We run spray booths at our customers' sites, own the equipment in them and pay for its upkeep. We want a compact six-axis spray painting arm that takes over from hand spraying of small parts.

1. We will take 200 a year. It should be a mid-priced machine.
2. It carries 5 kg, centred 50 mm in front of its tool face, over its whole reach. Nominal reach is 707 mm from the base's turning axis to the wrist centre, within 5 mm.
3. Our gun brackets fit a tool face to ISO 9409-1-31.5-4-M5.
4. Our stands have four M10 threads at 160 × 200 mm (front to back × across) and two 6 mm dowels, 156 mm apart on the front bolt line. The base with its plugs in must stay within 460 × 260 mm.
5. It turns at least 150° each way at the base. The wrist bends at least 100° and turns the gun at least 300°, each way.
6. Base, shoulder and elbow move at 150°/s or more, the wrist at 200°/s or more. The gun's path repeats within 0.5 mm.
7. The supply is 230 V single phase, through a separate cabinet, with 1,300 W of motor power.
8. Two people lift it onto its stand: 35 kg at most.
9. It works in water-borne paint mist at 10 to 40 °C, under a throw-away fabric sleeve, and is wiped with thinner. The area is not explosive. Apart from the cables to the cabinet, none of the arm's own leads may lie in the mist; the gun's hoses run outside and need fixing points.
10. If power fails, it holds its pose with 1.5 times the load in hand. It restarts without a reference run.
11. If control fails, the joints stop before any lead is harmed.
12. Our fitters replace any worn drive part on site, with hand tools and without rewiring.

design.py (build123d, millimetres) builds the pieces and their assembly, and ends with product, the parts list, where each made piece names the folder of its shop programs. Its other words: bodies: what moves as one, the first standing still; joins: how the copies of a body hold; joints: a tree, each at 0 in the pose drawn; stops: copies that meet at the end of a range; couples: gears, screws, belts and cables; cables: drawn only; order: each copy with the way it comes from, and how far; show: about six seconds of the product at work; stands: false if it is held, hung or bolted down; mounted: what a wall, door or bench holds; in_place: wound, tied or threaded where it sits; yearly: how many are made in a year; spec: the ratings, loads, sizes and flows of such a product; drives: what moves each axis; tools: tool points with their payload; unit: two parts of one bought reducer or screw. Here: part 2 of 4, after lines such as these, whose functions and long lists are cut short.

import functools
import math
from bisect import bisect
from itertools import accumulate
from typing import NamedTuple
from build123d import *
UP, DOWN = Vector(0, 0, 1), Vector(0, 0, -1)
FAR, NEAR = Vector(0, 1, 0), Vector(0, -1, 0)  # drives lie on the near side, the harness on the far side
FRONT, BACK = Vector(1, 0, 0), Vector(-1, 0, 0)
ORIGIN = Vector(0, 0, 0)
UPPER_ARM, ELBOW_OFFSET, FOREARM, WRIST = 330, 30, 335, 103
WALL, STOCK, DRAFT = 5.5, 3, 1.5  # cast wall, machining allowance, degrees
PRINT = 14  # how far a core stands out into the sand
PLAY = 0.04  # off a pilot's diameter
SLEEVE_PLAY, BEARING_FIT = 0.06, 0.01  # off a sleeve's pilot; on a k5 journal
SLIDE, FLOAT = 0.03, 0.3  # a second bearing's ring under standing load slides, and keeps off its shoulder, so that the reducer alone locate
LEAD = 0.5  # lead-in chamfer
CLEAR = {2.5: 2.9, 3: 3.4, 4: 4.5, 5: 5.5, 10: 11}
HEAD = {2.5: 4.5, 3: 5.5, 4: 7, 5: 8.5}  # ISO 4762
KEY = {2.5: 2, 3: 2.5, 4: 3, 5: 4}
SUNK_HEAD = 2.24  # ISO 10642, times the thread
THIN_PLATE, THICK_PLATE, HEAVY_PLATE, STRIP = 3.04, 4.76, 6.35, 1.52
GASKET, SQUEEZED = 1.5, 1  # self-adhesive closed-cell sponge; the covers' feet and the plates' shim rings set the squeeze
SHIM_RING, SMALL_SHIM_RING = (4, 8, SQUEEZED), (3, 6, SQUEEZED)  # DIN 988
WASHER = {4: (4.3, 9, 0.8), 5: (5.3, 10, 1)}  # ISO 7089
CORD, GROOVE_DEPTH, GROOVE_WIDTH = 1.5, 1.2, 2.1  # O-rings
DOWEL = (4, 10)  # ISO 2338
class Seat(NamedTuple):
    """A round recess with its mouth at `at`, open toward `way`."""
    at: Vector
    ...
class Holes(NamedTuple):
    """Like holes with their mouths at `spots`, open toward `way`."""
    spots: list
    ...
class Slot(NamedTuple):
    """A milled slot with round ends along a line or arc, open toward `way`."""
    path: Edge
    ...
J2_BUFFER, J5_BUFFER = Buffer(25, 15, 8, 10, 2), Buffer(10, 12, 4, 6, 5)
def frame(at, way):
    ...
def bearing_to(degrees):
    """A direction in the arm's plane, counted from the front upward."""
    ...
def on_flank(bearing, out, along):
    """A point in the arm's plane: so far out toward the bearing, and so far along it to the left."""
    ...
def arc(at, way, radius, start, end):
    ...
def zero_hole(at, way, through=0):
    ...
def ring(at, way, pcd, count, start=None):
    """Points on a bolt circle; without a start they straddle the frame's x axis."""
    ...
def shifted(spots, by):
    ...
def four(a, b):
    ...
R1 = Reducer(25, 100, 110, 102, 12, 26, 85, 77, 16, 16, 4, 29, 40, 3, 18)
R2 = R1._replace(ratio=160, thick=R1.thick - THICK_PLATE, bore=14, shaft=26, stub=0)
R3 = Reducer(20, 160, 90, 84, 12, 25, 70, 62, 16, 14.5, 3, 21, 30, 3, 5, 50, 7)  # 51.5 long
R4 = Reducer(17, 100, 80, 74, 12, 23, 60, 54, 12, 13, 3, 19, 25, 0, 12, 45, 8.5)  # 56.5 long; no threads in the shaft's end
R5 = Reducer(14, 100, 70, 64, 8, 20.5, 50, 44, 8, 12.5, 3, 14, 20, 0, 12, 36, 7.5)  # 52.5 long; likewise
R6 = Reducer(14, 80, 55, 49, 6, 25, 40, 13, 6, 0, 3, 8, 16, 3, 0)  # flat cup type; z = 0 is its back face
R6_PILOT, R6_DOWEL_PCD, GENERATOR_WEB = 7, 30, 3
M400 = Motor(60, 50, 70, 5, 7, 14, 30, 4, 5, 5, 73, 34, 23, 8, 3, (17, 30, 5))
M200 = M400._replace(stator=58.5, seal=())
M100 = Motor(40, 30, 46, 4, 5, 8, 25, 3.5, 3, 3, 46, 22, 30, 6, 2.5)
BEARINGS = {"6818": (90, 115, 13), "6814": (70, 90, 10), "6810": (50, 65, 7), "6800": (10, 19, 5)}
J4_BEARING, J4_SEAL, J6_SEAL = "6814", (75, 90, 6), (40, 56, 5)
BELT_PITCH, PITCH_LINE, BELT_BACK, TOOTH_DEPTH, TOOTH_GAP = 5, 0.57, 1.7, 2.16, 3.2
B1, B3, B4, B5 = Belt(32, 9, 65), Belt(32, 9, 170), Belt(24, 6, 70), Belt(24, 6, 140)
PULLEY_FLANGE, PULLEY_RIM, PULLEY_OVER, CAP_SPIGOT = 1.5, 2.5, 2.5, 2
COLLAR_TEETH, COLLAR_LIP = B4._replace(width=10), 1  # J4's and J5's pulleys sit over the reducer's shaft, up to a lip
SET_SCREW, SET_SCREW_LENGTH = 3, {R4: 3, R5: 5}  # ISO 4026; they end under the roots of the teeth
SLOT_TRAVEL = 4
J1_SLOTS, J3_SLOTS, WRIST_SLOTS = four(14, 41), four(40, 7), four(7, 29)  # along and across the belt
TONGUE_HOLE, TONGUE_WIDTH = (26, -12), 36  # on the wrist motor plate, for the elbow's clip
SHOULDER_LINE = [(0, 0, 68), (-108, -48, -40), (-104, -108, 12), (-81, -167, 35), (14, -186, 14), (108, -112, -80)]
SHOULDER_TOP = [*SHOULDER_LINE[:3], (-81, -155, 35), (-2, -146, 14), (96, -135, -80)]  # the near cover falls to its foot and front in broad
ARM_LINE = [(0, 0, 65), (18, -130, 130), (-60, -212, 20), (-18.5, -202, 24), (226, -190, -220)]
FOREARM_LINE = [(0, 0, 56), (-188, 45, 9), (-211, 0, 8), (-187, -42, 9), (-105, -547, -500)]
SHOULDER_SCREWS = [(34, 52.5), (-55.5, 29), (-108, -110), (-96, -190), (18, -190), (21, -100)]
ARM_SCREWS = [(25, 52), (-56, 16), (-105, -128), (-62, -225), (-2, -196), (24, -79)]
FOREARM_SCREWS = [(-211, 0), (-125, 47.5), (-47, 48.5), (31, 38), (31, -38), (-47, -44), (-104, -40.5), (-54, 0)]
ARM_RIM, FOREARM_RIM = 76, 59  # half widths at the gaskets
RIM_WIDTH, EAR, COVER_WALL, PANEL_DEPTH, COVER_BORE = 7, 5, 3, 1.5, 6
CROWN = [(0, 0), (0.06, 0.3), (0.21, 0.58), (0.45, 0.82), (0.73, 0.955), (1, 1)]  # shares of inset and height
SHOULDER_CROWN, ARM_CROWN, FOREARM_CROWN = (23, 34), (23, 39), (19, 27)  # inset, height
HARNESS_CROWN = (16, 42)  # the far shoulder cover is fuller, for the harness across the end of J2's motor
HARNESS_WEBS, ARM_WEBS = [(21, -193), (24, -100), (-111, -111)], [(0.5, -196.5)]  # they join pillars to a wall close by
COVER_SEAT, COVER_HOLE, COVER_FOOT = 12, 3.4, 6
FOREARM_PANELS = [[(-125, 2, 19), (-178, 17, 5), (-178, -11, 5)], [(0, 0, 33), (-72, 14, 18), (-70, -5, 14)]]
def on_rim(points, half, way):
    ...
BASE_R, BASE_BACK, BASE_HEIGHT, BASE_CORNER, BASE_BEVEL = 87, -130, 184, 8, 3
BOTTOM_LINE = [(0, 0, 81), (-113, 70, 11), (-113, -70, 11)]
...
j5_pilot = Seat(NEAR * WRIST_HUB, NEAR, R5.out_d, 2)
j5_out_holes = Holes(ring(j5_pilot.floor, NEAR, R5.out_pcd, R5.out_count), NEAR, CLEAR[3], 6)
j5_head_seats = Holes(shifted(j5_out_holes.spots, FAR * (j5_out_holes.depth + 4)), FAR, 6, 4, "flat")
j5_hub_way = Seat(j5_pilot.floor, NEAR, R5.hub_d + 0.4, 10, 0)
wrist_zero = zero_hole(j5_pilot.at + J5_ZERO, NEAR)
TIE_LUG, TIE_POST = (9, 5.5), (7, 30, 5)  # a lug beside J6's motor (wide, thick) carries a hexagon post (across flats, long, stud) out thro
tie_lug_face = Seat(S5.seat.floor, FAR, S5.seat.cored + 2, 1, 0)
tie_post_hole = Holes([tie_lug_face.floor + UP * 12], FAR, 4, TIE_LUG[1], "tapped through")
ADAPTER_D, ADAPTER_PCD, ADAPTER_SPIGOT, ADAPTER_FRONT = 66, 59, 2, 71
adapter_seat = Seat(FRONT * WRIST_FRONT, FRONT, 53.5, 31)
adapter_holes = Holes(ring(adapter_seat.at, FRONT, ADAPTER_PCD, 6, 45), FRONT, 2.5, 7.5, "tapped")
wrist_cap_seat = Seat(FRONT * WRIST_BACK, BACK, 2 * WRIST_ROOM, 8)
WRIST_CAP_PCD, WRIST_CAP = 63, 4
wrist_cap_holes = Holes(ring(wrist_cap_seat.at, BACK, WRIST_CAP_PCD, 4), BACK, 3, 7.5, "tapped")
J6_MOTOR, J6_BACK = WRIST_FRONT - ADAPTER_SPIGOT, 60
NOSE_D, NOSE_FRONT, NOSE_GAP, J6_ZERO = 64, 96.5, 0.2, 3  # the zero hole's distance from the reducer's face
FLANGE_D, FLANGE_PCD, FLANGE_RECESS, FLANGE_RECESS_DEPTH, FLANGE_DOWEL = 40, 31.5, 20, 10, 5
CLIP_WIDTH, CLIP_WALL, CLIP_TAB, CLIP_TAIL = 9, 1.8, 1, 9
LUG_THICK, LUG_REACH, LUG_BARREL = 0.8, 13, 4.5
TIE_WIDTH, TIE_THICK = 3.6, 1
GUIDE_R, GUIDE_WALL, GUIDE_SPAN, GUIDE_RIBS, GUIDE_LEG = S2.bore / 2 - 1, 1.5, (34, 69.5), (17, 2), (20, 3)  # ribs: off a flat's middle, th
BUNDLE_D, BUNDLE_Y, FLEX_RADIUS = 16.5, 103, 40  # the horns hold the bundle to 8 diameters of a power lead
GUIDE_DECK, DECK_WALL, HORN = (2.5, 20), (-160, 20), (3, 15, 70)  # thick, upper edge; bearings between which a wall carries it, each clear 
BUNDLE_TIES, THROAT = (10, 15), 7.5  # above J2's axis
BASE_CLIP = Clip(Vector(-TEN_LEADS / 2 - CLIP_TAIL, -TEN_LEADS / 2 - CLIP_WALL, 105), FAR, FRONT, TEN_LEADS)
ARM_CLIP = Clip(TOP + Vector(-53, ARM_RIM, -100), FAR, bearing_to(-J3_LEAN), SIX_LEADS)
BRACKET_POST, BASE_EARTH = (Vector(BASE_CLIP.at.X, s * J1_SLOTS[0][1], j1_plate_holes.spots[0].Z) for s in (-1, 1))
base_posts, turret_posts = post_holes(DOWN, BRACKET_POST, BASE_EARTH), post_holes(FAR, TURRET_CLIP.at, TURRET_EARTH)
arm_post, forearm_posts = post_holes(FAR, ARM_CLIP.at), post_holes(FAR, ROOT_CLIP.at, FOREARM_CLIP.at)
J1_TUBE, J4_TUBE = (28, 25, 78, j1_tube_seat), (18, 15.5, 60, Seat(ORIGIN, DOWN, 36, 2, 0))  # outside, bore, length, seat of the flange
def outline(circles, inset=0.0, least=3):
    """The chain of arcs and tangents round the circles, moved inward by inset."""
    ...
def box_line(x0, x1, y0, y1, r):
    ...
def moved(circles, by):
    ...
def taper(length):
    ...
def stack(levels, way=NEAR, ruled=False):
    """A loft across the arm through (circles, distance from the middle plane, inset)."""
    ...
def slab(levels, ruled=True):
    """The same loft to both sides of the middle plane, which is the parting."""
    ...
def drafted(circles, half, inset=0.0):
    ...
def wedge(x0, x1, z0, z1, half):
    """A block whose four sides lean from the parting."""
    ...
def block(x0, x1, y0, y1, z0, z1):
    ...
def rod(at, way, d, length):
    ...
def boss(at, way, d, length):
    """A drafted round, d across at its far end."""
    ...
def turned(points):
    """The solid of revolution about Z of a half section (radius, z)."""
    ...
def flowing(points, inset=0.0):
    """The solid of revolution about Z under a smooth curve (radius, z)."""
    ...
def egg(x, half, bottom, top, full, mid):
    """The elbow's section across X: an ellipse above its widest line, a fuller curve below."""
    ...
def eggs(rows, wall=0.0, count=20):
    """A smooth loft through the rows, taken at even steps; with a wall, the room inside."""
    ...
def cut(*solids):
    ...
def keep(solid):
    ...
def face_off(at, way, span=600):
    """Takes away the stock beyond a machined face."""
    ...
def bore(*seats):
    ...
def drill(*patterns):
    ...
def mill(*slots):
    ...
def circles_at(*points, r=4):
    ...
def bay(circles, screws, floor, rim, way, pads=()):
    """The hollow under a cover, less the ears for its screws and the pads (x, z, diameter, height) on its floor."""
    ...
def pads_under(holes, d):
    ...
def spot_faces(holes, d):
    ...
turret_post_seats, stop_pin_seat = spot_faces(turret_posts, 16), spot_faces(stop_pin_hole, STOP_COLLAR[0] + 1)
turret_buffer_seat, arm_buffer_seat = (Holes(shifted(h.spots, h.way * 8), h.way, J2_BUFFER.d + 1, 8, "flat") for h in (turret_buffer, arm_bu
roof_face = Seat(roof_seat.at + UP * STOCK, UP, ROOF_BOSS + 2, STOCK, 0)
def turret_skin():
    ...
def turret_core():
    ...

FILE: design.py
def make_turret():
    with BuildPart() as part:
        add(turret_skin())
        cut(turret_core())
        face_off(FAR * ARM_RIM, FAR)
        cut(block(-200, 200, -ARM_RIM - 20, -ARM_RIM, RIM_EDGE, 100))
        drill(*(on_rim(SHOULDER_SCREWS, ARM_RIM, way) for way in (NEAR, FAR)))
        face_off(UP * SKIRT, DOWN)
        bore(roof_face, roof_seat, j1_pilot, j1_tube_seat, j1_way, j1_head_seat, j2_seat, j2_way, S2.pad, S2.pilot)
        drill(j1_out_holes, j2_ring_holes, S2.holes, turret_post_seats, turret_posts, stop_pin_seat, stop_pin_hole, turret_buffer_seat, turret_buffer, turret_zero, cheek_zero)
    return part.part


ARM_EARS = [(x, z + UPPER_ARM) for x, z in ARM_SCREWS]
# Two ribs feed the far cheek as it freezes: one crosses inside the back wall from ear to ear, and one runs from the crotch past the clip's post to the sleeve's pad
CROSS_RIB, FEED_RIB, FEED_RIB_ENDS = 10, 8, (-18, 68)  # widths; ends, from the post
arm_faces = [Seat(way * (ARM_HUB + STOCK), way, 2 * ARM_HUB_R + 6, STOCK, 0) for way in (NEAR, FAR)]
j3_plate_seats = spot_faces(j3_plate_holes, 18)
j3_window, J3_WINDOW_DEPTH = J3_MOTOR.offset(ARM_RIM + J3_MOTOR.origin.Y) * outline(box_line(*J3_WINDOW)), 19
j3_support = [S3.pad._replace(at=S3.pad.at + TOP), S3.pilot._replace(at=S3.pilot.at + TOP), S3.holes._replace(spots=shifted(S3.holes.spots, TOP))]


@functools.cache
def upper_arm_skin():
    line, root, half = moved(ARM_LINE, TOP), moved(ARM_ROOT, TOP), ARM_RIM + STOCK
    with BuildPart() as skin:
        add(slab([(TRUNK_LINE, y, inset) for y, inset in TRUNK_SIDES], ruled=False))
        add([boss(ORIGIN, way, 2 * ARM_HUB_R - 1, ARM_HUB + STOCK) for way in (NEAR, FAR)])
        add(slab([(root, 0, -2.6), (root, 50, -1.2), (line, ARM_RIM - 2, -0.5), (line, half, -0.3)]))
        pads = [(p.X, p.Z, d, -p.Y) for p, d in ((j3_seat.at, 102), (dog_hole.spots[0], 30), (arm_zero.spots[0], 14))]
        cut(bay(line, ARM_EARS, ARM_FLOOR, ARM_RIM, NEAR, pads + pads_under(j3_plate_holes, 16)))
        cut(bay(line, ARM_EARS + [(ARM_CLIP.at.X, ARM_CLIP.at.Z)], ARM_FLOOR, ARM_RIM, FAR, [(0, UPPER_ARM, 98, S3.face + STOCK)]))
        rib, top = circles_at(*(ARM_CLIP.at + J3_ALONG * end for end in FEED_RIB_ENDS), r=FEED_RIB / 2), S3.face + STOCK
        add(stack([(rib, y, taper(y - top)) for y in (ARM_FLOOR - 1, top)], FAR))
    return skin.part


@functools.cache
def upper_arm_core():
    line, root, crotch, recess = (moved(circles, TOP) for circles in (ARM_LINE, ARM_ROOT, CROTCH_LINE, CROTCH_RECESS))
    motor = J3_MOTOR.origin
    with BuildPart() as core:
        add(slab([(TRUNK_LINE, y - WALL * (y / 52) ** 2, inset + WALL * (1 - (y / 60) ** 4)) for y, inset in TRUNK_SIDES], ruled=False))
        add(slab([(root, 0, 3), (root, 46, 4.5), (line, ARM_GAP, WALL)]))
        cut(*(stack([(hollow, y, -WALL - 1) for y in (-70, 70)]) for hollow in (crotch, recess)))
        add(rod(NEAR * 45, FAR, 2 * (ARM_HUB_R - WALL), 90))
        cut(rod(j2_motor_seat.at, NEAR, 2 * ARM_HUB_R - 6, 20), rod(S2.seat.floor + NEAR * 5, FAR, 2 * ARM_HUB_R - 6, 20))
        cut(*(rod(p, FAR, 14, 15) for p in j3_plate_holes.spots), rod(on_rim(ARM_EARS, ARM_RIM, NEAR).spots[2], FAR, CROSS_RIB, 2 * ARM_RIM))
        cut(*(rod(on_flank(bearing, BACK_SEAT - arm_buffer.depth, lever), bearing_to(bearing), J2_BUFFER.d + 4, 12) for bearing, lever in ((TRUNK_FRONT, FRONT_LEVER), (TRUNK_BACK, BACK_LEVER))))
        add(boss(FAR * 20, FAR, S2.seat.cored, 37 + PRINT))
        add(boss(NEAR * 20, NEAR, j2_motor_pilot.cored, 37 + PRINT))
        add(drafted(crotch, ARM_GAP) & drafted(moved(CROTCH_PRINT, TOP), ARM_GAP + 1))
        add(drafted(recess, ARM_GAP))
        add(boss(TOP + NEAR * 40, NEAR, j3_way.cored, 32 + PRINT))
        add(boss(TOP + FAR * 40, FAR, S3.pilot.cored, 32 + PRINT))
        window = Plane(Vector(motor.X, 0, motor.Z), x_dir=J3_ALONG, z_dir=NEAR)
        add(Solid.make_loft([window.offset(y) * outline(box_line(*J3_WINDOW), 2 + taper(y - ARM_FLOOR)) for y in (50, ARM_FLOOR + PRINT)]))
        add(stack([(moved([(-44, -193, 23), (-50, -160, 27)], TOP), y, taper(y - ARM_FLOOR)) for y in (50, ARM_FLOOR + PRINT)], FAR))
    return core.part


def make_upper_arm():
    with BuildPart() as part:
        add(upper_arm_skin())
        cut(upper_arm_core())
        for way in (NEAR, FAR):
            face_off(TOP + way * ARM_RIM, way)
            drill(on_rim(ARM_EARS, ARM_RIM, way))
        bore(*arm_faces, j2_pilot, j2_motor_pilot, j2_motor_seat, j2_pilot_groove, S2.seat, j3_seat, j3_way, *j3_support[:2])
        cut(Solid.extrude(Face(j3_window), FAR * J3_WINDOW_DEPTH))
        drill(j2_out_holes, j2_head_seats, j2_motor_holes, guide_thread, j3_ring_holes, j3_plate_seats, j3_plate_holes, j3_support[2], arm_post)
        drill(arm_buffer_seat, arm_buffer, dog_hole, hub_zero, arm_zero)
    return part.part


ELBOW_HUBS = ((NEAR, NEAR_HUB_R), (FAR, FAR_HUB_R))
elbow_faces = [Seat(way * (ELBOW_HUB + STOCK), way, 2 * r + 6, STOCK, 0) for way, r in ELBOW_HUBS]
j4_plate_seats = spot_faces(j4_plate_holes, 22)


@functools.cache
def elbow_skin():
    with BuildPart() as skin:
        add(eggs(ELBOW_ROWS))
        keep(wedge(ELBOW_BACK - STOCK + 1, ELBOW_FRONT + STOCK - 1, -120, 120, ELBOW_HUB + 1))
        foot, face, high = BOSS_BLEND
        for way, r in ELBOW_HUBS:
            add(boss(way * 20, way, 2 * r, ELBOW_HUB + STOCK - 20))
            add(frame(Vector(BOSS_AT[0], 0, BOSS_AT[1]), way) * turned([(0, 30), (foot / 2 + 0.6, 30), (foot / 2, BOSS_FACE - high), (face / 2, BOSS_FACE), (0, BOSS_FACE)]))
        x, d, top = TOP_BOSS
        add(Solid.make_cone(d / 2 + 4, d / 2 - 1, 8, Plane((x, 0, top - 8))))
    return skin.part


@functools.cache
def elbow_core():
    pad = j4_plate_holes.spots[0].X
    with BuildPart() as core:
        add(eggs([(ELBOW_BACK - 30, *ELBOW_ROWS[0][1:]), *ELBOW_ROWS[:6]], WALL))
        keep(wedge(ELBOW_BACK - STOCK - PRINT, j4_seat.at.X - taper(60), -120, 120, 60))
        cut(rod(j3_head_seat.at, NEAR, 80, 20), rod(S3.seat.floor + NEAR * 5, FAR, 2 * FAR_HUB_R - 4, 20))
        cut(rod(j3_pilot.at + FAR * (PLUG_HEIGHT + 4), NEAR, 2 * NEAR_HUB_R, 20), rod(top_boss_hole.spots[0], DOWN, 12, 15))
        for p in cap_holes.spots:
            out = (p - Vector(p.X, 0, ELBOW_OFFSET if p.Z > 0 else -50)).normalized()
            cut(*(rod(p + out * k + BACK * 6, FRONT, 12, 23) for k in (0, 5)))
        for s in (1, -1):
            cut(block(pad - STOCK, pad + j4_plate_holes.depth, *sorted((s * 24, s * 60)), J4_MOTOR.origin.Z - 11.5, J4_MOTOR.origin.Z + 11.5))
        add(boss(FAR * 36, FAR, S3.seat.cored, 26 + PRINT))
        add(boss(NEAR * 30, NEAR, ELBOW_WAY, 32 + PRINT))
        add(rod(J4_AXIS + FRONT * 55, FRONT, j4_way.cored, 30))
        add(rod(j4_relief.floor + FRONT * STOCK, FRONT, j4_relief.d - 4, 60) & wedge(0, ELBOW_FRONT + STOCK + PRINT, -120, 120, 60))
    return core.part


def make_elbow_housing():
    with BuildPart() as part:
        add(elbow_skin())
        cut(elbow_core())
        face_off(FRONT * ELBOW_FRONT, FRONT)
        face_off(FRONT * ELBOW_BACK, BACK)
        bore(*elbow_faces, j3_pilot, j3_hub_way, j3_head_seat, S3.seat, j4_bearing_seat, j4_relief, j4_way, j4_seat)
        mill(j3_groove, j4_groove, elbow_notch)
        drill(j3_out_holes, j4_ring_holes, j4_plate_seats, j4_plate_holes, cap_holes, *boss_holes, top_boss_hole, elbow_zero)
    return part.part


@functools.cache
def elbow_cap_skin():
    return eggs(CAP_ROWS)


@functools.cache
def elbow_cap_core():
    x, half, bottom, top, *rest = CAP_ROOM[0]
    with BuildPart() as core:
        add(eggs(CAP_ROOM))
        add(Solid.make_loft([egg(x + k, half - 4 - taper(k), bottom + 14 + taper(k), top - 4 - taper(k), *rest) for k in (-3, PRINT)]))
        for p in cap_holes.spots:
            out = (p - Vector(p.X, 0, ELBOW_OFFSET if p.Z > 0 else -50)).normalized()
            cut(*(boss(p + out * k + BACK * 40, FRONT, 13, 70) for k in (0, 5)))
    return core.part


def make_elbow_cap():
    with BuildPart() as part:
        add(elbow_cap_skin())
        cut(elbow_cap_core())
        face_off(FRONT * ELBOW_BACK, FRONT)
        drill(cap_screw_seats, cap_screw_holes)
    return part.part


j5_plate_seats, idler_seat = spot_faces(j5_plate_holes, 16), spot_faces(idler_hole, 18)
crotch_face = Seat(crotch_seat.at + FRONT * STOCK, FRONT, CROTCH_BOSS + 0.5, STOCK, 0)


@functools.cache
def forearm_skin():
    half = FOREARM_RIM + STOCK
    x, length, width, top = FOREARM_PAD
    with BuildPart() as skin:
        add(frame(ORIGIN, FRONT) * flowing(NECK))
        keep(wedge(FOREARM_BACK - STOCK + 1, 0, -100, 100, 60))
        add(slab([(FOREARM_ROOT, 0, -3.6), (FOREARM_ROOT, 30, -2.6), (FOREARM_LINE, FOREARM_RIM - 2, -0.5), (FOREARM_LINE, half, -0.3)]))
        add(drafted(box_line(x - length / 2, x + length / 2, top - 16, top - 0.5, 5), width / 2))
        near = [(0, 0, 100, -j5_seat.at.Y), *pads_under(j5_plate_holes, 12), *pads_under(idler_hole, 14)]
        cut(bay(FOREARM_LINE, FOREARM_SCREWS, FOREARM_FLOOR, FOREARM_RIM, NEAR, near))
        cut(bay(FOREARM_LINE, FOREARM_SCREWS + [(p.X, p.Z) for p in forearm_posts.spots], FOREARM_FLOOR, FOREARM_RIM, FAR, [(0, 0, 100, S5.face + STOCK)]))
    return skin.part


@functools.cache
def forearm_core():
    motor = J5_MOTOR.origin.X
    with BuildPart() as core:
        add(frame(ORIGIN, FRONT) * flowing(NECK, WALL + 0.5))
        add(stack([(FOREARM_ROOT, y, WALL - 2.5) for y in (-40, 40)]))
        keep(block(j4_head_seat.at.X, CROTCH - WALL - 1, 1 - FOREARM_GAP, FOREARM_GAP - 1, -100, 100))
        cut(*(rod(p, -h.way, 11, 14) for h in (pad_holes, j5_buffers) for p in h.spots))
        add(rod(FRONT * -215, BACK, j4_harness_way.cored, 60) & wedge(FOREARM_BACK - STOCK - PRINT, 0, -100, 100, 30))
        add(drafted(box_line(CROTCH + taper(FOREARM_GAP), 75, -75, 75, 10), FOREARM_GAP))
        cut(rod(crotch_seat.floor + FRONT, FRONT, CROTCH_BOSS, crotch_seat.depth + 1))
        add(rod(crotch_seat.floor + BACK * 5, FRONT, crotch_seat.cored, 20))
        add(boss(NEAR * 25, NEAR, j5_way.cored, 25 + PRINT))
        add(boss(FAR * 25, FAR, S5.pilot.cored, 25 + PRINT))
        for way, (x0, x1, z) in ((NEAR, (motor - 25, motor + 31, 22.5)), (FAR, (motor - 52, motor + 48, 27))):
            add(stack([(box_line(x0, x1, -z, z, 5), y, taper(y - FOREARM_FLOOR)) for y in (30, FOREARM_FLOOR + PRINT)], way))
    return core.part


def make_forearm():
    with BuildPart() as part:
        add(forearm_skin())
        cut(forearm_core())
        for way in (NEAR, FAR):
            face_off(way * FOREARM_RIM, way)
            drill(on_rim(FOREARM_SCREWS, FOREARM_RIM, way))
        face_off(FRONT * FOREARM_BACK, BACK)
        bore(crotch_face, crotch_seat, j4_pilot, j4_harness_way, j4_head_seat, j5_seat, j5_way, S5.pad, S5.pilot)
        mill(shoe_pocket, forearm_notch)
        drill(j4_out_holes, j5_ring_holes, j5_plate_seats, j5_plate_holes, idler_seat, idler_hole, S5.holes, forearm_posts, pad_holes, j5_buffers, forearm_zero)
    return part.part


@functools.cache
def wrist_skin():
    with BuildPart() as skin:
        add(frame(ORIGIN, FRONT) * flowing([(WRIST_TUBE, WRIST_BACK - 6), (WRIST_TUBE + 0.3, 0), (WRIST_TUBE - 0.4, 45), (ADAPTER_D / 2, WRIST_FRONT + 6)]))
        keep(wedge(WRIST_BACK - STOCK + 1, WRIST_FRONT + STOCK - 1, -60, 60, 40))
        add([boss(ORIGIN, way, 2 * WRIST_BARREL - 4, WRIST_HUB + STOCK) for way in (NEAR, FAR)])
        add(boss(J5_ZERO, NEAR, 12, WRIST_HUB + STOCK))
    return skin.part


@functools.cache
def wrist_core():
    with BuildPart() as core:
        add(frame(ORIGIN, FRONT) * turned([(0, -80), (WRIST_ROOM - 2.5, -80), (WRIST_ROOM - 2.5, WRIST_BACK + 5), (WRIST_ROOM + 0.5, WRIST_BACK + 8), (WRIST_ROOM + 0.5, WRIST_FRONT - 16),
                                           (adapter_seat.d / 2 - 2.5, WRIST_FRONT - 11), (adapter_seat.d / 2 - 2.5, 100), (0, 100)]))
        keep(wedge(WRIST_BACK - STOCK - PRINT, WRIST_FRONT + STOCK + PRINT, -60, 60, adapter_seat.d / 2 - 2))
        add(rod(NEAR * 25, FAR, 2 * WRIST_BARREL - 15, 49))
        add(boss(FAR * 20, FAR, S5.seat.cored, 19 + PRINT))
        add(boss(NEAR * 20, NEAR, WRIST_WAY, 19 + PRINT))
        (wide, thick), top = TIE_LUG, tie_post_hole.spots[0]
        lug = [(0, top.Z, wide / 2), (0, WRIST_BARREL - 6, wide / 2)]
        cut(stack([(lug, y, 0) for y in (top.Y - thick, top.Y + 2)], FAR))
    return core.part

def make_wrist_body():
    with BuildPart() as part:
        add(wrist_skin())
        cut(wrist_core())
        for at, way in ((WRIST_HUB, NEAR), (WRIST_HUB, FAR), (WRIST_FRONT, FRONT), (-WRIST_BACK, BACK)):
            face_off(way * at, way)
        bore(j5_pilot, j5_hub_way, S5.seat, tie_lug_face, adapter_seat, wrist_cap_seat)
        drill(j5_out_holes, j5_head_seats, adapter_holes, wrist_cap_holes, tie_post_hole, wrist_zero)
    return part.part


# ================================================================ covers
def cover_pins(screws):
    return [boss(Vector(x, y, -SQUEEZED), UP, COVER_HOLE, COVER_SEAT + SQUEEZED) for x, y in screws]


def cover_feet(screws):
    return [boss(Vector(x, y, 0), DOWN, COVER_FOOT, SQUEEZED) for x, y in screws]


def cover(circles, screws, crown, panels=None, top=None, webs=()):
    """A crowned shell standing on z = 0, with a sunk panel and a pillar under each screw, whose foot passes the gasket and stands on the casting."""
    inset, height = crown
    lines = [[(x + i * (u - x), y + i * (v - y), r) for (x, y, r), (u, v, _) in zip(circles, top or circles)] for i, _ in CROWN]
    with BuildPart() as room:
        inner = height - PANEL_DEPTH - COVER_WALL
        add(Solid.make_loft([Plane.XY.offset(h * inner) * outline(line, COVER_WALL + i * (inset - 4)) for line, (i, h) in zip(lines, CROWN)]))
        cut(*(boss(Vector(x, y, height), DOWN, 2 * EAR - 1, height + 1) for x, y in (*screws, *webs)))
    with BuildPart() as part:
        add(Solid.make_loft([Plane.XY.offset(h * height) * outline(line, i * inset) for line, (i, h) in zip(lines, CROWN)]))
        cut(room.part)
        add(cover_feet(screws))
        for line, edge in [(p, 0) for p in panels] if panels else [(lines[-1], inset + 1)]:
            cut(Solid.make_loft([Plane.XY.offset(height + h) * outline(line, edge + i) for i, h in ((-1, 0.75), (2, -PANEL_DEPTH))]))
        cut(*cover_pins(screws), *(boss(Vector(x, y, height + 1), DOWN, COVER_BORE, height + 1 - COVER_SEAT) for x, y in screws))
    return part.part


@functools.cache
def make_shoulder_cover():
    return cover(SHOULDER_LINE, SHOULDER_SCREWS, SHOULDER_CROWN, top=SHOULDER_TOP)


@functools.cache
def make_arm_cover():
    return cover(ARM_LINE, ARM_SCREWS, ARM_CROWN, webs=ARM_WEBS)


@functools.cache
def make_forearm_cover():
    return cover(FOREARM_LINE, FOREARM_SCREWS, FOREARM_CROWN, FOREARM_PANELS)


def other_hand(shape):
    """The cover for the far side."""
    with BuildPart() as part:
        add(shape)
        mirror(about=Plane.XZ, mode=Mode.REPLACE)
    return part.part


def make_far_shoulder_cover():
    return other_hand(cover(SHOULDER_LINE, SHOULDER_SCREWS, HARNESS_CROWN, webs=HARNESS_WEBS))


def make_far_arm_cover():
    return other_hand(make_arm_cover())


def make_far_forearm_cover():
    return other_hand(make_forearm_cover())


# ================================================================ turned pieces but for nose and flange
def revolved(section):
    """Adds the solid of revolution about Z of a half section (radius, z)."""
    with BuildSketch(Plane.XZ) as half:
        Polygon(*section, align=None)
    revolve(half.sketch, Axis.Z)


def tube_section(*steps):
    """A half section from (diameter, z, chamfer) corners."""
    points = [Vector(d / 2, z) for d, z, *_ in steps]
    out = []
    for step, before, here, after in zip(steps, points[-1:] + points, points, points[1:] + points[:1]):
        c = step[2] if len(step) > 2 else 0
        out += [here + (p - here).normalized() * c for p in (before, after)] if c else [here]
    return [(round(p.X, 3), round(p.Y, 3)) for p in out]


def sleeve_section(s):
    d, _, width = BEARINGS[s.bearing]
    start, shoulder, top = s.hub - width - s.face, s.hub + FLOAT - s.face, s.thick
    pilot = [(d - s.slide, shoulder), (s.step - SLEEVE_PLAY, shoulder + 1.5), (s.step - SLEEVE_PLAY, 0)]  # the slope leads the pilot in
    return tube_section((s.bore, start, 0.8), (d - s.slide, start, LEAD), *pilot, (s.flange, 0), (s.flange, top, LEAD), (s.bore, top, 1.5))


def sleeve_holes(s):
    return Holes(ring(UP * s.thick, UP, s.pcd, s.count), UP, CLEAR[s.screw], s.thick)


def sleeve(s):
    with BuildPart() as part:
        revolved(sleeve_section(s))
        drill(sleeve_holes(s))
    return part.part


def make_j2_sleeve():
    return sleeve(S2)


def make_j3_sleeve():
    return sleeve(S3)


def make_j5_sleeve():
    return sleeve(S5)


J4_OUTPUT = j4_seat.floor + FRONT * R4.proud
SHAFT_LENGTH = FOREARM + j4_pilot.floor.X - J4_OUTPUT.X
SHAFT_SHOULDER = j4_bearing_seat.floor.X + BEARINGS[J4_BEARING][2] + FLOAT - J4_OUTPUT.X
SHAFT_PILOT, SHAFT_WEB, SHAFT_BORE, SHAFT_POCKET = 2.5, 8, 28, 42
SHAFT_JOURNAL, TUBE_TOP = BEARINGS[J4_BEARING][0] + BEARING_FIT, R4.hub + J4_TUBE[3].depth
j4_shaft_section = tube_section(
    (R4.out_d, -SHAFT_PILOT, LEAD), (SHAFT_JOURNAL, -SHAFT_PILOT, LEAD), (SHAFT_JOURNAL, SHAFT_SHOULDER), (J4_SEAL[0] - PLAY, SHAFT_SHOULDER, LEAD),
    (J4_SEAL[0] - PLAY, SHAFT_LENGTH, 1), (SHAFT_POCKET, SHAFT_LENGTH, 1), (SHAFT_POCKET, TUBE_TOP + 3), (SHAFT_BORE, TUBE_TOP + 3, 1), (SHAFT_BORE, TUBE_TOP),
    (J4_TUBE[3].d, TUBE_TOP), (J4_TUBE[3].d, R4.hub + 0.3), (R4.hub_d + 0.5, R4.hub + 0.3), (R4.hub_d + 0.5, 0, 0.3), (R4.out_d, 0))
shaft_head_seats = Holes(ring(UP * SHAFT_LENGTH, UP, R4.out_pcd, R4.out_count), UP, 6, SHAFT_LENGTH - SHAFT_WEB, "flat")
shaft_holes = Holes(shifted(shaft_head_seats.spots, DOWN * shaft_head_seats.depth), UP, CLEAR[3], SHAFT_WEB + SHAFT_PILOT)
shaft_threads = Holes(ring(UP * SHAFT_LENGTH, UP, SHAFT_PCD, 6, 0), UP, 5, 9.5, "tapped")


def make_j4_shaft():
    with BuildPart() as part:
        revolved(j4_shaft_section)
        drill(shaft_head_seats, shaft_holes, shaft_threads)
    return part.part


ADAPTER_SEAT, ADAPTER_TOP = J6_BACK - J6_MOTOR, ADAPTER_FRONT - J6_MOTOR
adapter_section = tube_section((M100.pilot, 0, LEAD), (adapter_seat.d - PLAY, 0, LEAD), (adapter_seat.d - PLAY, ADAPTER_SPIGOT), (ADAPTER_D, ADAPTER_SPIGOT), (ADAPTER_D, ADAPTER_TOP, LEAD),
                               (R6.d, ADAPTER_TOP, LEAD), (R6.d, ADAPTER_SEAT), (M100.pilot, ADAPTER_SEAT))
adapter_head_seats = Holes(ring(UP * ADAPTER_TOP, UP, ADAPTER_PCD, 6, 45), UP, 5, ADAPTER_TOP - ADAPTER_SEAT + 3, "flat")  # the heads stay under the reducer's seat
adapter_screw_holes = Holes(shifted(adapter_head_seats.spots, DOWN * adapter_head_seats.depth), UP, CLEAR[adapter_holes.d], 4)
adapter_motor_holes = Holes(ring(UP * ADAPTER_SEAT, UP, M100.pcd, 2, 45), UP, M100.screw, ADAPTER_SEAT, "tapped through")
adapter_reducer_holes = Holes(ring(UP * ADAPTER_SEAT, UP, R6.pcd, R6.count, 15), UP, R6.screw, ADAPTER_SEAT, "tapped through")


def make_j6_adapter():
    with BuildPart() as part:
        revolved(adapter_section)
        drill(adapter_head_seats, adapter_screw_holes, adapter_motor_holes, adapter_reducer_holes)
        o_ring_groove(J6_O_RING, 0, DOWN)
    return part.part


NOSE_START, NOSE_TOP = ADAPTER_FRONT + NOSE_GAP - J6_BACK, NOSE_FRONT - J6_BACK
NOSE_SEAL = NOSE_TOP - J6_SEAL[2]  # the lip seal lies flush in the front, over the screw heads
nose_section = tube_section((R6.d, NOSE_START, LEAD), (NOSE_D, NOSE_START, 0.3), (NOSE_D, NOSE_TOP, 1.5), (J6_SEAL[1], NOSE_TOP, LEAD), (J6_SEAL[1], NOSE_SEAL),
                            (FLANGE_D + 1, NOSE_SEAL, 0.3), (FLANGE_D + 1, R6.thick), (R6.d, R6.thick))
nose_head_seats = Holes(ring(UP * NOSE_SEAL, UP, R6.pcd, R6.count, 15), UP, 6.4, R6.screw, "flat")  # inside the seal's seat, which they must not score
nose_holes = Holes(shifted(nose_head_seats.spots, DOWN * nose_head_seats.depth), UP, CLEAR[3], NOSE_SEAL - R6.thick - nose_head_seats.depth)
nose_zero = zero_hole(Vector(NOSE_D / 2, 0, R6.thick + J6_ZERO), FRONT, (NOSE_D - FLANGE_D) / 2)


def make_wrist_nose():
    with BuildPart() as part:
        revolved(nose_section)
        drill(nose_head_seats, nose_holes, nose_zero)
    return part.part


FLANGE_THICK = WRIST - J6_BACK - R6.thick
flange_section = tube_section((0, -2), (R6_PILOT - PLAY, -2, 0.3), (R6_PILOT - PLAY, 0), (FLANGE_D - 0.02, 0, LEAD), (FLANGE_D - 0.02, FLANGE_THICK, LEAD), (FLANGE_RECESS, FLANGE_THICK, LEAD),
                              (FLANGE_RECESS, FLANGE_THICK - FLANGE_RECESS_DEPTH), (0, FLANGE_THICK - FLANGE_RECESS_DEPTH))
flange_holes = Holes(ring(UP * (FLANGE_THICK - FLANGE_RECESS_DEPTH), UP, R6.out_pcd, R6.out_count), UP, CLEAR[3], FLANGE_THICK - FLANGE_RECESS_DEPTH + 1)
flange_threads = Holes(ring(UP * FLANGE_THICK, UP, FLANGE_PCD, 4), UP, 5, 9, "tapped")
flange_dowel = Holes(ring(UP * FLANGE_THICK, UP, FLANGE_PCD, 1, 90), UP, FLANGE_DOWEL, 6, "reamed")
drive_dowels = Holes(ring(ORIGIN, DOWN, R6_DOWEL_PCD, 2, 90), DOWN, DOWEL[0], DOWEL[1] / 2 + 0.5, "reamed")  # they carry J6's torque
flange_zero = zero_hole(Vector(FLANGE_D / 2, 0, J6_ZERO), FRONT)


def make_tool_flange():
    """ISO 9409-1-31.5-4-M5."""
    with BuildPart() as part:
        revolved(flange_section)
        drill(flange_holes, flange_threads, flange_dowel, drive_dowels, flange_zero)
    return part.part


wrist_cap_section = tube_section((0, -2), (wrist_cap_seat.d - 2 * PLAY, -2, LEAD), (wrist_cap_seat.d - 2 * PLAY, 0), (2 * WRIST_TUBE, 0), (2 * WRIST_TUBE, WRIST_CAP, LEAD), (0, WRIST_CAP))
wrist_cap_screw_holes = Holes(ring(UP * WRIST_CAP, UP, WRIST_CAP_PCD, 4), UP, CLEAR[3], WRIST_CAP + 2)


def make_wrist_cap():
    with BuildPart() as part:
        revolved(wrist_cap_section)
        drill(wrist_cap_screw_holes)
    return part.part


def cable_tube_section(outside, inside, length, seat):
    return tube_section((inside, -length, 0.6), (outside, -length), (outside, 0), (seat.d - 0.2, 0), (seat.d - 0.2, seat.depth), (inside, seat.depth, 1.5))


def make_j1_cable_tube():
    with BuildPart() as part:
        revolved(cable_tube_section(*J1_TUBE))
    return part.part


def make_j4_cable_tube():
    with BuildPart() as part:
        revolved(cable_tube_section(*J4_TUBE))
    return part.part


def tooth_gaps(belt, z):
    """Cuts the HTD 5M grooves from z upward."""
    centre = belt.d / 2 - TOOTH_DEPTH + TOOTH_GAP / 2
    with BuildSketch(Plane.XY.offset(z)) as gaps, PolarLocations(centre + 2, belt.teeth):
        SlotCenterToCenter(4, TOOTH_GAP)
    extrude(gaps.sketch, belt.face, mode=Mode.SUBTRACT)


def keyway_top(m):
    return m.shaft / 2 + (2.3 if m.key == 5 else 1.4)


def teeth_start(m, belt):
    return m.reach + PULLEY_OVER - belt.track


def motor_pulley_section(m, belt):
    hub, flange, teeth, top = m.shaft + 10, belt.d + 2 * PULLEY_RIM, teeth_start(m, belt), m.reach + PULLEY_OVER
    return tube_section((m.shaft, m.shoulder, 0.3), (hub, m.shoulder, LEAD), (hub, teeth - PULLEY_FLANGE), (flange, teeth - PULLEY_FLANGE), (flange, teeth), (belt.d, teeth), (belt.d, top), (m.shaft, top, 0.3))


def motor_pulley(m, belt):
    with BuildPart() as part:
        revolved(motor_pulley_section(m, belt))
        tooth_gaps(belt, teeth_start(m, belt))
        cut(block(0, keyway_top(m), -m.key / 2, m.key / 2, 0, 40))
    return part.part


def make_large_motor_pulley():
    return motor_pulley(M400, B1)


def make_small_motor_pulley():
    return motor_pulley(M100, B4)


def pulley_cap_section(m, belt):
    head, hole, rim = SUNK_HEAD * m.end_screw + 0.2, CLEAR[m.end_screw], belt.d + 2 * PULLEY_RIM
    return tube_section((hole, -CAP_SPIGOT), (m.shaft - 0.1, -CAP_SPIGOT, 0.3), (m.shaft - 0.1, 0), (rim, 0), (rim, PULLEY_FLANGE), (head, PULLEY_FLANGE), (hole, PULLEY_FLANGE - (head - hole) / 2))


def make_large_pulley_cap():
    with BuildPart() as part:
        revolved(pulley_cap_section(M400, B1))
    return part.part


def make_small_pulley_cap():
    with BuildPart() as part:
        revolved(pulley_cap_section(M100, B4))
    return part.part


def input_pulley_top(r, belt):
    """z = 0 lies on the end of the reducer's hollow shaft, which pilots the pulley; the teeth keep clear of the reducer's screw heads."""
    return belt.face - min(5, r.stub - r.screw)


def input_pulley_section(r, belt):
    top, heads = input_pulley_top(r, belt), r.shaft_pcd + HEAD[r.shaft_screw] + 0.8
    low, web = top - belt.face, top - r.shaft_screw
    hole = r.bore if r is R1 else r.bore - 4  # only J1's lets a cable tube through
    return tube_section((r.shaft, low, 0.3), (belt.d, low), (belt.d, top), (heads, top), (heads, web), (hole, web), (hole, 0), (r.shaft, 0))


def input_pulley_holes(r, belt):
    web = input_pulley_top(r, belt) - r.shaft_screw
    return Holes(ring(UP * web, UP, r.shaft_pcd, 4), UP, r.shaft_screw + 0.2, web)


def input_pulley(r, belt):
    with BuildPart() as part:
        revolved(input_pulley_section(r, belt))
        tooth_gaps(belt, input_pulley_top(r, belt) - belt.face)
        drill(input_pulley_holes(r, belt))
    return part.part


def collar_bore(r):
    return r.bore + 2


def collar_pulley_section(r):
    """z = 0 lies on the end of the reducer's hollow shaft."""
    low, d = COLLAR_LIP - COLLAR_TEETH.face, COLLAR_TEETH.d
    return tube_section((r.shaft, low, 0.3), (d, low), (d, COLLAR_LIP), (collar_bore(r), COLLAR_LIP), (collar_bore(r), 0), (r.shaft, 0))


def set_screw_holes(r):
    """Two at right angles, each in the root of a groove."""
    outside = COLLAR_TEETH.d / 2
    return [Holes([way * outside + UP * (COLLAR_LIP - COLLAR_TEETH.face / 2)], way, SET_SCREW, outside - r.shaft / 2, "tapped through") for way in (FRONT, FAR)]


def collar_pulley(r):
    with BuildPart() as part:
        revolved(collar_pulley_section(r))
        drill(*set_screw_holes(r))
        tooth_gaps(COLLAR_TEETH, COLLAR_LIP - COLLAR_TEETH.face)
    return part.part


def make_j1_pulley():
    return input_pulley(R1, B1)


def make_j3_pulley():
    return input_pulley(R3, B3)


def make_j4_pulley():
    return collar_pulley(R4)


def make_j5_pulley():
    return collar_pulley(R5)


IDLER_SHOULDER = teeth_start(M100, B5) + (B5.track - BEARINGS["6800"][2]) / 2
IDLER_TOP = IDLER_SHOULDER + BEARINGS["6800"][2]
idler_section = tube_section((0, 0), (IDLER_STUD, 0, 0.3), (IDLER_STUD, IDLER_SHOULDER - 2, 0.3), (12, IDLER_SHOULDER - 2), (12, IDLER_SHOULDER), (BEARINGS["6800"][0] + BEARING_FIT, IDLER_SHOULDER),
                             (BEARINGS["6800"][0] + BEARING_FIT, IDLER_TOP, 0.3), (0, IDLER_TOP))
idler_screw_hole = Holes([Vector(IDLER_THROW, 0, IDLER_TOP)], UP, 4.2, IDLER_TOP)


def make_idler_stud():
    """Its hole is off centre, so that turning it tightens the belt."""
    with BuildPart() as part:
        revolved(idler_section)
        drill(idler_screw_hole)
    return part.part


stop_pin_section = tube_section((0, -STOP_FREE), (STOP_TIP, -STOP_FREE, LEAD), (STOP_PIN, -STOP_COLLAR[1] - 1.5), (STOP_COLLAR[0], -STOP_COLLAR[1]), (STOP_COLLAR[0], 0), (STOP_PIN - SLIDE, 0),
                                (STOP_PIN - SLIDE, STOP_SEAT, LEAD), (0, STOP_SEAT))


def make_stop_pin():
    """Tapered, so that it bends along its length and does not snap."""
    with BuildPart() as part:
        revolved(stop_pin_section)
    return part.part


# ================================================================ milled and printed pieces
stop_sinks = Holes([FAR * p.Y for p in stop_threads.spots], UP, stop_threads.d, STOP_FOOT[2], "sunk")


def stop_outline():
    with BuildSketch() as foot:
        SlotOverall(*STOP_FOOT[:2], rotation=90)
    return foot.sketch


def make_stop_block():
    """Its foot lies flush in the deck, whose pocket takes the blow."""
    with BuildPart() as part:
        extrude(stop_outline(), -STOP_FOOT[2])
        with BuildSketch():
            Rectangle(STOP_FOOT[1], STOP_BLADE[0])
        extrude(amount=STOP_BLADE[1])
        drill(stop_sinks)
    return part.part


shoe_outline = Slot(arc(BACK * SHOE_RADIUS, UP, SHOE_RADIUS, -SHOE_SPAN, SHOE_SPAN), UP, SHOE_WIDTH, SHOE_HEIGHT).wall
TOOTH_AT = Vector(J4_STOP_RADIUS - SHOE_RADIUS, 0, SHOE_HEIGHT)


def make_j4_stop_shoe():
    """Wider than the groove that its tooth runs in, so that the neck's face keeps it in its pocket."""
    with BuildPart() as part:
        extrude(Face(shoe_outline), SHOE_HEIGHT, UP)
        add(rod(TOOTH_AT, UP, *J4_TOOTH))
    return part.part


def sector(at, start, end):
    """A fan of less than 240 degrees between two bearings, to trim a sketch with."""
    rim = [bearing_to(start + (end - start) * k / 2) * 4 * GUIDE_R for k in range(3)]
    Polygon(at, *((at[0] + p.X, at[1] + p.Z) for p in rim), align=None, mode=Mode.INTERSECT)


def make_j2_cable_guide():
    """Keyed on the flats of J2's motor, where its ribs form the duct: no lead touches the sleeve. In the shoulder's frame."""
    (start, end), (rib_at, rib), (leg, foot), web = GUIDE_SPAN, GUIDE_RIBS, GUIDE_LEG, guide_thread.spots[0]
    (deck, edge), (horn, high, sweep) = GUIDE_DECK, HORN
    motor, inside, top, flank = M400.square + 0.5, GUIDE_R - GUIDE_WALL, BUNDLE_Y - BUNDLE_D / 2, FLEX_RADIUS - BUNDLE_D / 2
    in_wall = GUIDE_R - GUIDE_WALL / 2
    with BuildSketch() as ring_wall:
        Circle(GUIDE_R)
        Circle(inside, mode=Mode.SUBTRACT)
    with BuildSketch() as leg_strip, Locations((motor / 2, 0)):
        Rectangle(GUIDE_R, leg, align=(Align.MIN, Align.CENTER))
    with BuildSketch() as ducts:
        with PolarLocations(rib_at, 4):
            Rectangle(rib, 2 * GUIDE_R)
        Rectangle(motor, motor, mode=Mode.SUBTRACT)
        Circle(in_wall, mode=Mode.INTERSECT)
        add(ring_wall.sketch)
    with BuildSketch() as horns:
        with Locations((FLEX_RADIUS, THROAT)):
            Circle(flank)
            Circle(flank - horn, mode=Mode.SUBTRACT)
        sector((FLEX_RADIUS, THROAT), 180, 180 + sweep)
        fillet(horns.vertices(), 1)
        mirror(about=Plane.YZ)
    with BuildPart() as part:
        with BuildSketch(Plane.XZ.offset(-web.Y)):
            add(ducts.sketch)
        extrude(amount=web.Y - top)
        with BuildSketch(Plane.XZ.offset(-start)):
            Circle(2 * GUIDE_R)
            add(leg_strip.sketch, mode=Mode.SUBTRACT)
        extrude(amount=start - web.Y, mode=Mode.SUBTRACT)
        with BuildSketch(Plane.XZ.offset(-end)):
            Circle(GUIDE_R + 1)
            sector((0, 0), DECK_WALL[1], DECK_WALL[0] + 360)
        extrude(amount=end - top, mode=Mode.SUBTRACT)
        with BuildSketch(Plane.XZ.offset(-top)):
            Circle(in_wall)
            with Locations((0, edge)):
                Rectangle(2 * GUIDE_R, GUIDE_R, align=(Align.CENTER, Align.MIN), mode=Mode.SUBTRACT)
            round_holes([(web.X, web.Z)], 9)  # for the screw and its driver
            with Locations(*[(s * (BUNDLE_D + TIE_THICK) / 2, sum(BUNDLE_TIES) / 2) for s in (1, -1)]):
                Rectangle(TIE_THICK + 0.6, BUNDLE_TIES[1] - BUNDLE_TIES[0] + TIE_WIDTH + 0.6, mode=Mode.SUBTRACT)
        extrude(amount=deck)
        with BuildSketch(Plane.XZ.offset(-top)):
            add(horns.sketch)
        extrude(amount=-high)
        for radius, rise in ((inside - 1, start), (motor / 2 - 1, web.Y + foot)):
            with BuildSketch(Plane.XZ.offset(-web.Y)):
                Circle(in_wall)
                Circle(radius, mode=Mode.SUBTRACT)
                add(leg_strip.sketch, mode=Mode.INTERSECT)
            extrude(amount=web.Y - rise)
        drill(Holes([web + FAR * foot], FAR, CLEAR[guide_thread.d], foot))
    return part.part


# ================================================================ plates and gaskets
def round_holes(points, d):
    with Locations(*points):
        Circle(d / 2, mode=Mode.SUBTRACT)


def flat_spots(spots, plane):
    return [(p.X, p.Y) for p in map(plane.to_local_coords, spots)]


def motor_threads(m, thickness):
    tongue = [Vector(*TONGUE_HOLE, thickness)] if m is M100 else []
    return Holes(ring(UP * thickness, UP, m.pcd, 4) + tongue, UP, m.screw, thickness, "tapped through")


def motor_plate_blank(m, slots, screw):
    along, across = slots[0]
    edge = m.square / 2 + 2
    with BuildSketch() as blank:
        if along < across:
            RectangleRounded(2 * max(edge, along + 10), 2 * across + 3.5 * screw, 5)
        else:
            with BuildLine():
                corners = [(along + 9, across + 5), (edge - 2, edge - 1), (2 - edge, edge - 1), (-along - 9, across + 5)]
                FilletPolyline(*corners, *[(-x, -y) for x, y in corners], radius=3, close=True)
            make_face()
        if m is M100:
            RectangleRounded(TONGUE_HOLE[0] + 6, TONGUE_WIDTH, 5, align=(Align.MIN, Align.CENTER))
        Circle(m.pilot / 2 + 0.15, mode=Mode.SUBTRACT)
        with Locations(*slots):
            SlotCenterToCenter(SLOT_TRAVEL, CLEAR[screw], mode=Mode.SUBTRACT)
    return blank.sketch


def motor_plate(m, slots, thickness):
    with BuildPart() as part:
        extrude(motor_plate_blank(m, slots, m.screw), thickness)
        drill(motor_threads(m, thickness))
    return part.part


def make_j1_motor_plate():
    return motor_plate(M400, J1_SLOTS, HEAVY_PLATE)


def make_j3_motor_plate():
    return motor_plate(M200, J3_SLOTS, HEAVY_PLATE)


def make_wrist_motor_plate():
    return motor_plate(M100, WRIST_SLOTS, THICK_PLATE)


GREASE_HOLE = 14


def make_j2_end_plate():
    """Closes the hat of J2's reducer and keeps its grease in; its plugged hole lets a key reach the screw that frees the motor."""
    with BuildPart() as part:
        with BuildSketch():
            Circle(R2.d / 2 + 1.5)
            Circle(GREASE_HOLE / 2, mode=Mode.SUBTRACT)
            round_holes(flat_spots(ring(ORIGIN, UP, R2.pcd, R2.count), Plane.XY), CLEAR[4])
        extrude(amount=THICK_PLATE)
    return part.part


BOTTOM_Z = BOTTOM_DEPTH - SQUEEZED - THIN_PLATE
bottom_sinks = Holes([Vector(p.X, p.Y, 0) for p in bottom_holes.spots], DOWN, 3, THIN_PLATE, "sunk")
standoff_holes = Holes([Vector(BOARD_X + x, y, 0) for x, y in BOARD_HOLES], DOWN, 4.2, THIN_PLATE)


def bottom_blank():
    with BuildSketch() as blank:
        add(Face(outline(BOTTOM_LINE, 0.4)))
    return blank.sketch


def make_bottom_plate():
    with BuildPart() as part:
        extrude(bottom_blank(), THIN_PLATE)
        drill(bottom_sinks, standoff_holes)
    return part.part


def make_bottom_gasket():
    with BuildPart() as part:
        with BuildSketch():
            add(bottom_blank())
            add(Face(outline(BOTTOM_LINE, BOTTOM_LEDGE)), mode=Mode.SUBTRACT)
            round_holes(flat_spots(bottom_holes.spots, Plane.XY), SMALL_SHIM_RING[1])
        extrude(amount=GASKET)
    return part.part


PANEL = Plane((BASE_BACK, 0, PANEL_Z), x_dir=FAR, z_dir=BACK)
PLUG_FACE = BASE_BACK - SQUEEZED - HEAVY_PLATE
plug_threads = Holes([Vector(x, PANEL_Z - p.z + y, HEAVY_PLATE) for p in (POWER_PLUG, SIGNAL_PLUG) for x, y in four(p.holes[0] / 2, p.holes[1] / 2)], UP, 4, HEAVY_PLATE, "tapped through")


def connector_blank():
    with BuildSketch() as blank:
        RectangleRounded(*PANEL_SIZE, 5)
        round_holes(flat_spots(panel_holes.spots, PANEL), CLEAR[4])
        for p in (POWER_PLUG, SIGNAL_PLUG):
            with Locations((0, PANEL_Z - p.z)):
                RectangleRounded(*p.cutout, 3, mode=Mode.SUBTRACT)
    return blank.sketch


def make_connector_plate():
    with BuildPart() as part:
        extrude(connector_blank(), HEAVY_PLATE)
        drill(plug_threads)
    return part.part


def make_connector_gasket():
    with BuildPart() as part:
        with BuildSketch():
            RectangleRounded(*PANEL_SIZE, 5)
            RectangleRounded(*PANEL_WINDOW, 10, mode=Mode.SUBTRACT)
            round_holes(flat_spots(panel_holes.spots, PANEL), SHIM_RING[1])
        extrude(amount=GASKET)
    return part.part


LID = Plane((LID_X, 0, BASE_HEIGHT))
HOLDER_SPOTS = [(0, HOLDER_SCREWS / 2), (0, -HOLDER_SCREWS / 2)]
lid_sinks = Holes([Vector(x, y, THIN_PLATE) for x, y in HOLDER_SPOTS], UP, 3, THIN_PLATE, "sunk")


def lid_blank():
    with BuildSketch() as blank:
        RectangleRounded(*LID_SIZE, 5)
        round_holes(flat_spots(lid_holes.spots, LID), CLEAR[4])
    return blank.sketch


def make_battery_lid():
    with BuildPart() as part:
        extrude(lid_blank(), THIN_PLATE)
        drill(lid_sinks)
    return part.part


def make_lid_gasket():
    with BuildPart() as part:
        with BuildSketch():
            add(lid_blank())
            RectangleRounded(*LID_WINDOW, 5, mode=Mode.SUBTRACT)
            round_holes(flat_spots(lid_holes.spots, LID), SHIM_RING[1])
        extrude(amount=GASKET)
    return part.part


def cover_gasket(circles, screws):
    with BuildSketch() as window:
        add(Face(outline(circles, RIM_WIDTH)))
        round_holes(screws, 2 * EAR + 1)
    with BuildPart() as part:
        with BuildSketch():
            add(Face(outline(circles, 0.2)))
            add(window.sketch, mode=Mode.SUBTRACT)
            round_holes(screws, COVER_FOOT + 0.3)
        extrude(amount=GASKET)
    return part.part


def make_shoulder_gasket():
    return cover_gasket(SHOULDER_LINE, SHOULDER_SCREWS)


def make_arm_gasket():
    return cover_gasket(ARM_LINE, ARM_SCREWS)


def make_forearm_gasket():
    return cover_gasket(FOREARM_LINE, FOREARM_SCREWS[:-1])


BRACKET_WIDTH, BRACKET_EDGE = 14, 7
BRACKET_RUN, BRACKET_DROP = BASE_CLIP.at.Y - BRACKET_POST.Y, BRACKET_POST.Z - BASE_CLIP.at.Z


def make_clip_bracket():
    """Hangs from a post in the base and holds the clip under J1's cable tube; its inner bend radius is one thickness."""
    t = THIN_PLATE
    with BuildPart() as part:
        with BuildSketch(Plane.XZ) as section:
            Polygon((-BRACKET_EDGE, 0), (BRACKET_RUN, 0), (BRACKET_RUN, BRACKET_DROP + BRACKET_EDGE), (BRACKET_RUN - t, BRACKET_DROP + BRACKET_EDGE), (BRACKET_RUN - t, t), (-BRACKET_EDGE, t), align=None)
            for corner, radius in (((BRACKET_RUN, 0), 2 * t), ((BRACKET_RUN - t, t), t)):
                fillet(section.vertices().sort_by_distance(corner)[0], radius)
        extrude(amount=BRACKET_WIDTH / 2, both=True)
        drill(Holes([UP * t], UP, CLEAR[4], t), Holes([Vector(BRACKET_RUN, 0, BRACKET_DROP)], FRONT, CLEAR[4], t))
    return part.part


def make_encoder_board():
    """Gathers the six encoder leads into one trunk and shares the backup cell among them."""
    with BuildPart() as part:
        with BuildSketch():
            RectangleRounded(*BOARD_SIZE, BOARD_CORNER)
            round_holes(BOARD_HOLES, BOARD_HOLE)
        extrude(amount=BOARD_THICK)
    return part.part


# ================================================================ bought parts
@functools.cache
def make_screw(d, length, standard="ISO4762"):
    r, tip = d / 2, 0.12 * d
    head, top, key = {"ISO4762": ([(r, 0), (HEAD[d] / 2, 0), (HEAD[d] / 2, 0.9 * d), (HEAD[d] / 2 - 0.1 * d, d)], d, KEY[d]),
                      "ISO7380": ([(r, 0), (0.95 * d, 0), (0.95 * d, 0.1 * d), (0.72 * d, 0.38 * d), (0.4 * d, 0.55 * d)], 0.55 * d, 0.62 * d),
                      "ISO10642": ([(r, r - SUNK_HEAD * r), (SUNK_HEAD * r, 0)], 0, 0.62 * d)}[standard]
    with BuildPart() as part:
        revolved([(0, -length), (r - tip, -length), (r, tip - length), *head, (0, top)])
        with BuildSketch(Plane.XY.offset(top)):
            RegularPolygon(key / 2, 6, major_radius=False)
        extrude(amount=-0.45 * d, mode=Mode.SUBTRACT)
    return part.part


def plain_ring(inside, outside, height):
    with BuildPart() as part:
        revolved(tube_section((inside, 0), (outside, 0), (outside, height), (inside, height)))
    return part.part


@functools.cache
def make_washer(d):
    return plain_ring(*WASHER[d])


def make_lock_nut():
    """ISO 10511 M4."""
    with BuildPart() as part:
        with BuildSketch():
            RegularPolygon(3.5, 6, major_radius=False)
        extrude(amount=3.2)
        add(rod(ORIGIN, UP, 6.8, 5))
        cut(rod(ORIGIN, UP, 4, 5))
    return part.part


def make_clip(d):
    reach, outside = d / 2 + CLIP_TAIL, d / 2 + CLIP_WALL
    with BuildPart() as part:
        with BuildSketch(Plane.XZ):
            with Locations((-CLIP_WIDTH / 2, 0)):
                Rectangle(reach + CLIP_WIDTH / 2, CLIP_TAB, align=Align.MIN)
            with Locations((reach, outside)):
                Circle(outside)
                Circle(d / 2, mode=Mode.SUBTRACT)
        extrude(amount=CLIP_WIDTH / 2, both=True)
        cut(rod(ORIGIN, UP, WASHER[4][0], CLIP_TAB))
    return part.part


@functools.cache
def make_earth_lug():
    with BuildPart() as part:
        with BuildSketch():
            Circle(4)
            Rectangle(LUG_REACH - 3, 3, align=(Align.MIN, Align.CENTER))
            Circle(WASHER[4][0] / 2, mode=Mode.SUBTRACT)
        extrude(amount=LUG_THICK)
        add(rod(Vector(LUG_REACH, 0, LUG_BARREL / 2 + 0.2), BACK, LUG_BARREL, 7))
    return part.part


def make_o_ring(bore):
    with BuildPart() as part:
        Torus((bore + CORD) / 2, CORD / 2)
    return part.part


def make_bearing_ring(name, outer):
    """One ring of a sealed deep groove ball bearing; the inner one carries balls and seals."""
    inside, outside, width = BEARINGS[name]
    land, gap, race, corner = (outside - inside) * 0.26, 0.06, width / 4, 0.6 if inside > 50 else 0.3
    split = outside - land
    with BuildPart() as part:
        if outer:
            revolved(tube_section((split, 0), (outside, 0, corner), (outside, width, corner), (split, width), (split, 3 * race), (split + land / 2, 2 * race), (split, race)))
        else:
            revolved(tube_section((inside, 0, corner), (inside + land, 0), (inside + land, 0.5), (split - gap, 0.5), (split - gap, race), (split + land / 2 - gap, 2 * race), (split - gap, 3 * race),
                                  (split - gap, width - 0.5), (inside + land, width - 0.5), (inside + land, width), (inside, width, corner)))
    return part.part


def make_shaft_seal(inside, outside, width, dust_lip=False):
    back = [(inside, width), (inside, width - 0.4), (inside + 2, width - 1.2)] if dust_lip else [(inside + 2, width)]
    with BuildPart() as part:
        revolved(tube_section((outside - 3, 0), (outside, 0, LEAD), (outside, width), *back, (inside, 1.5), (inside + 3, 1), (inside + 5, width - 1.5), (outside - 3, width - 1.5)))
    return part.part

def motor_block(m, z0, z1, less=0.0):
    """A length of the motor's square body, hollowed at its corners for the screws."""
    with BuildSketch(Plane.XY.offset(z0)) as body:
        Rectangle(m.square - less, m.square - less)
        Circle(m.square * 0.63, mode=Mode.INTERSECT)
        with PolarLocations(m.pcd / 2, 4, 45):
            Circle(HEAD[m.screw] / 2 + 0.7, mode=Mode.SUBTRACT)
    extrude(body.sketch, z1 - z0)


def socket_of(m, which):
    """Where the power (0) or encoder (1) lead leaves its keyed plug, and its way, in the motor's frame."""
    if m.square > 40:
        return Vector(8, m.square / 2 + m.socket / 2, -m.length + (17.5, 5.5)[which]), FRONT
    return Vector(0, m.square / 2 + m.socket, -m.stator - (m.brake / 2, m.brake + 3)[which]), FAR


def motor_plug(m, which):
    at, (half, along) = socket_of(m, which)[0], (8, 5) if m.square > 40 else (5, (5, 3)[which])
    add(block(-half, half, m.square / 2 - 2, m.square / 2 + m.socket, at.Z - along, at.Z + along))
    cut(block(-half - 1, 1 - half, m.square / 2 + m.socket / 2, m.square, at.Z - 1, at.Z + 1))


def rotor_section(m, gap=0.0):
    journal, drum, disc = m.shaft + 3 + gap, m.square / 2 + 8 * gap, m.square * 0.65 + 8 * gap
    brake, tail, end = -m.stator - m.brake / 2, m.shaft * 0.7 + gap, -m.length + m.encoder / 2
    return [(0, end - gap), (tail, end - gap), (tail, brake - 2 - gap), (disc, brake - 2 - gap), (disc, brake + 2 + gap), (tail, brake + 2 + gap), (tail, 8 - m.stator - gap),
            (drum, 8 - m.stator - gap), (drum, gap - 12), (journal, gap - 12), (journal, m.shoulder)]


def motor_room(m):
    cut(turned(tube_section(*rotor_section(m, 0.06), (0, m.shoulder))))


@functools.cache
def make_stator(m):
    with BuildPart() as part:
        with BuildSketch():
            Rectangle(m.square, m.square)
            Circle(m.square * 0.66, mode=Mode.INTERSECT)
            with PolarLocations(m.pcd / 2, 4, 45):
                Circle(CLEAR[m.screw] / 2, mode=Mode.SUBTRACT)
        extrude(amount=-m.flange)
        add(rod(ORIGIN, UP, m.pilot - PLAY, m.pilot_height))
        motor_block(m, -m.stator, -m.flange)
        motor_room(m)
        if m.seal:
            cut(rod(UP * m.pilot_height, DOWN, *m.seal[1:]))
    return part.part


@functools.cache
def make_brake(m):
    with BuildPart() as part:
        motor_block(m, -m.stator - m.brake, -m.stator)
        if m.square <= 40:
            motor_plug(m, 0)
        motor_room(m)
    return part.part


@functools.cache
def make_encoder(m):
    with BuildPart() as part:
        motor_block(m, -m.length, m.encoder - m.length, 1)
        for which in (0, 1) if m.square > 40 else (1,):
            motor_plug(m, which)
        motor_room(m)
    return part.part


def end_thread(m):
    return Holes([UP * m.reach], UP, m.end_screw, 2.6 * m.end_screw + 1, "tapped")


@functools.cache
def make_rotor(m):
    """Shaft with its parallel key, magnets and brake disc."""
    with BuildPart() as part:
        revolved(tube_section(*rotor_section(m), (m.shaft - 0.02, m.shoulder), (m.shaft - 0.02, m.reach, LEAD), (0, m.reach)))
        add(block(0, keyway_top(m) - 0.25, 0.01 - m.key / 2, m.key / 2 - 0.01, max(m.reach - 18, m.shoulder + 1), m.reach - 1.5))
        drill(end_thread(m))
    return part.part


def cup_d(r):
    return r.size * 2.54 - 0.5


def roller_race(r, gap):
    """The vee between the rings of the crossed roller bearing."""
    d = r.out_d + gap
    return [(d, -r.thick + 7), (d, -r.thick / 2 - 1), (d + 6, -r.thick / 2 + 2), (d, -r.thick / 2 + 5)]
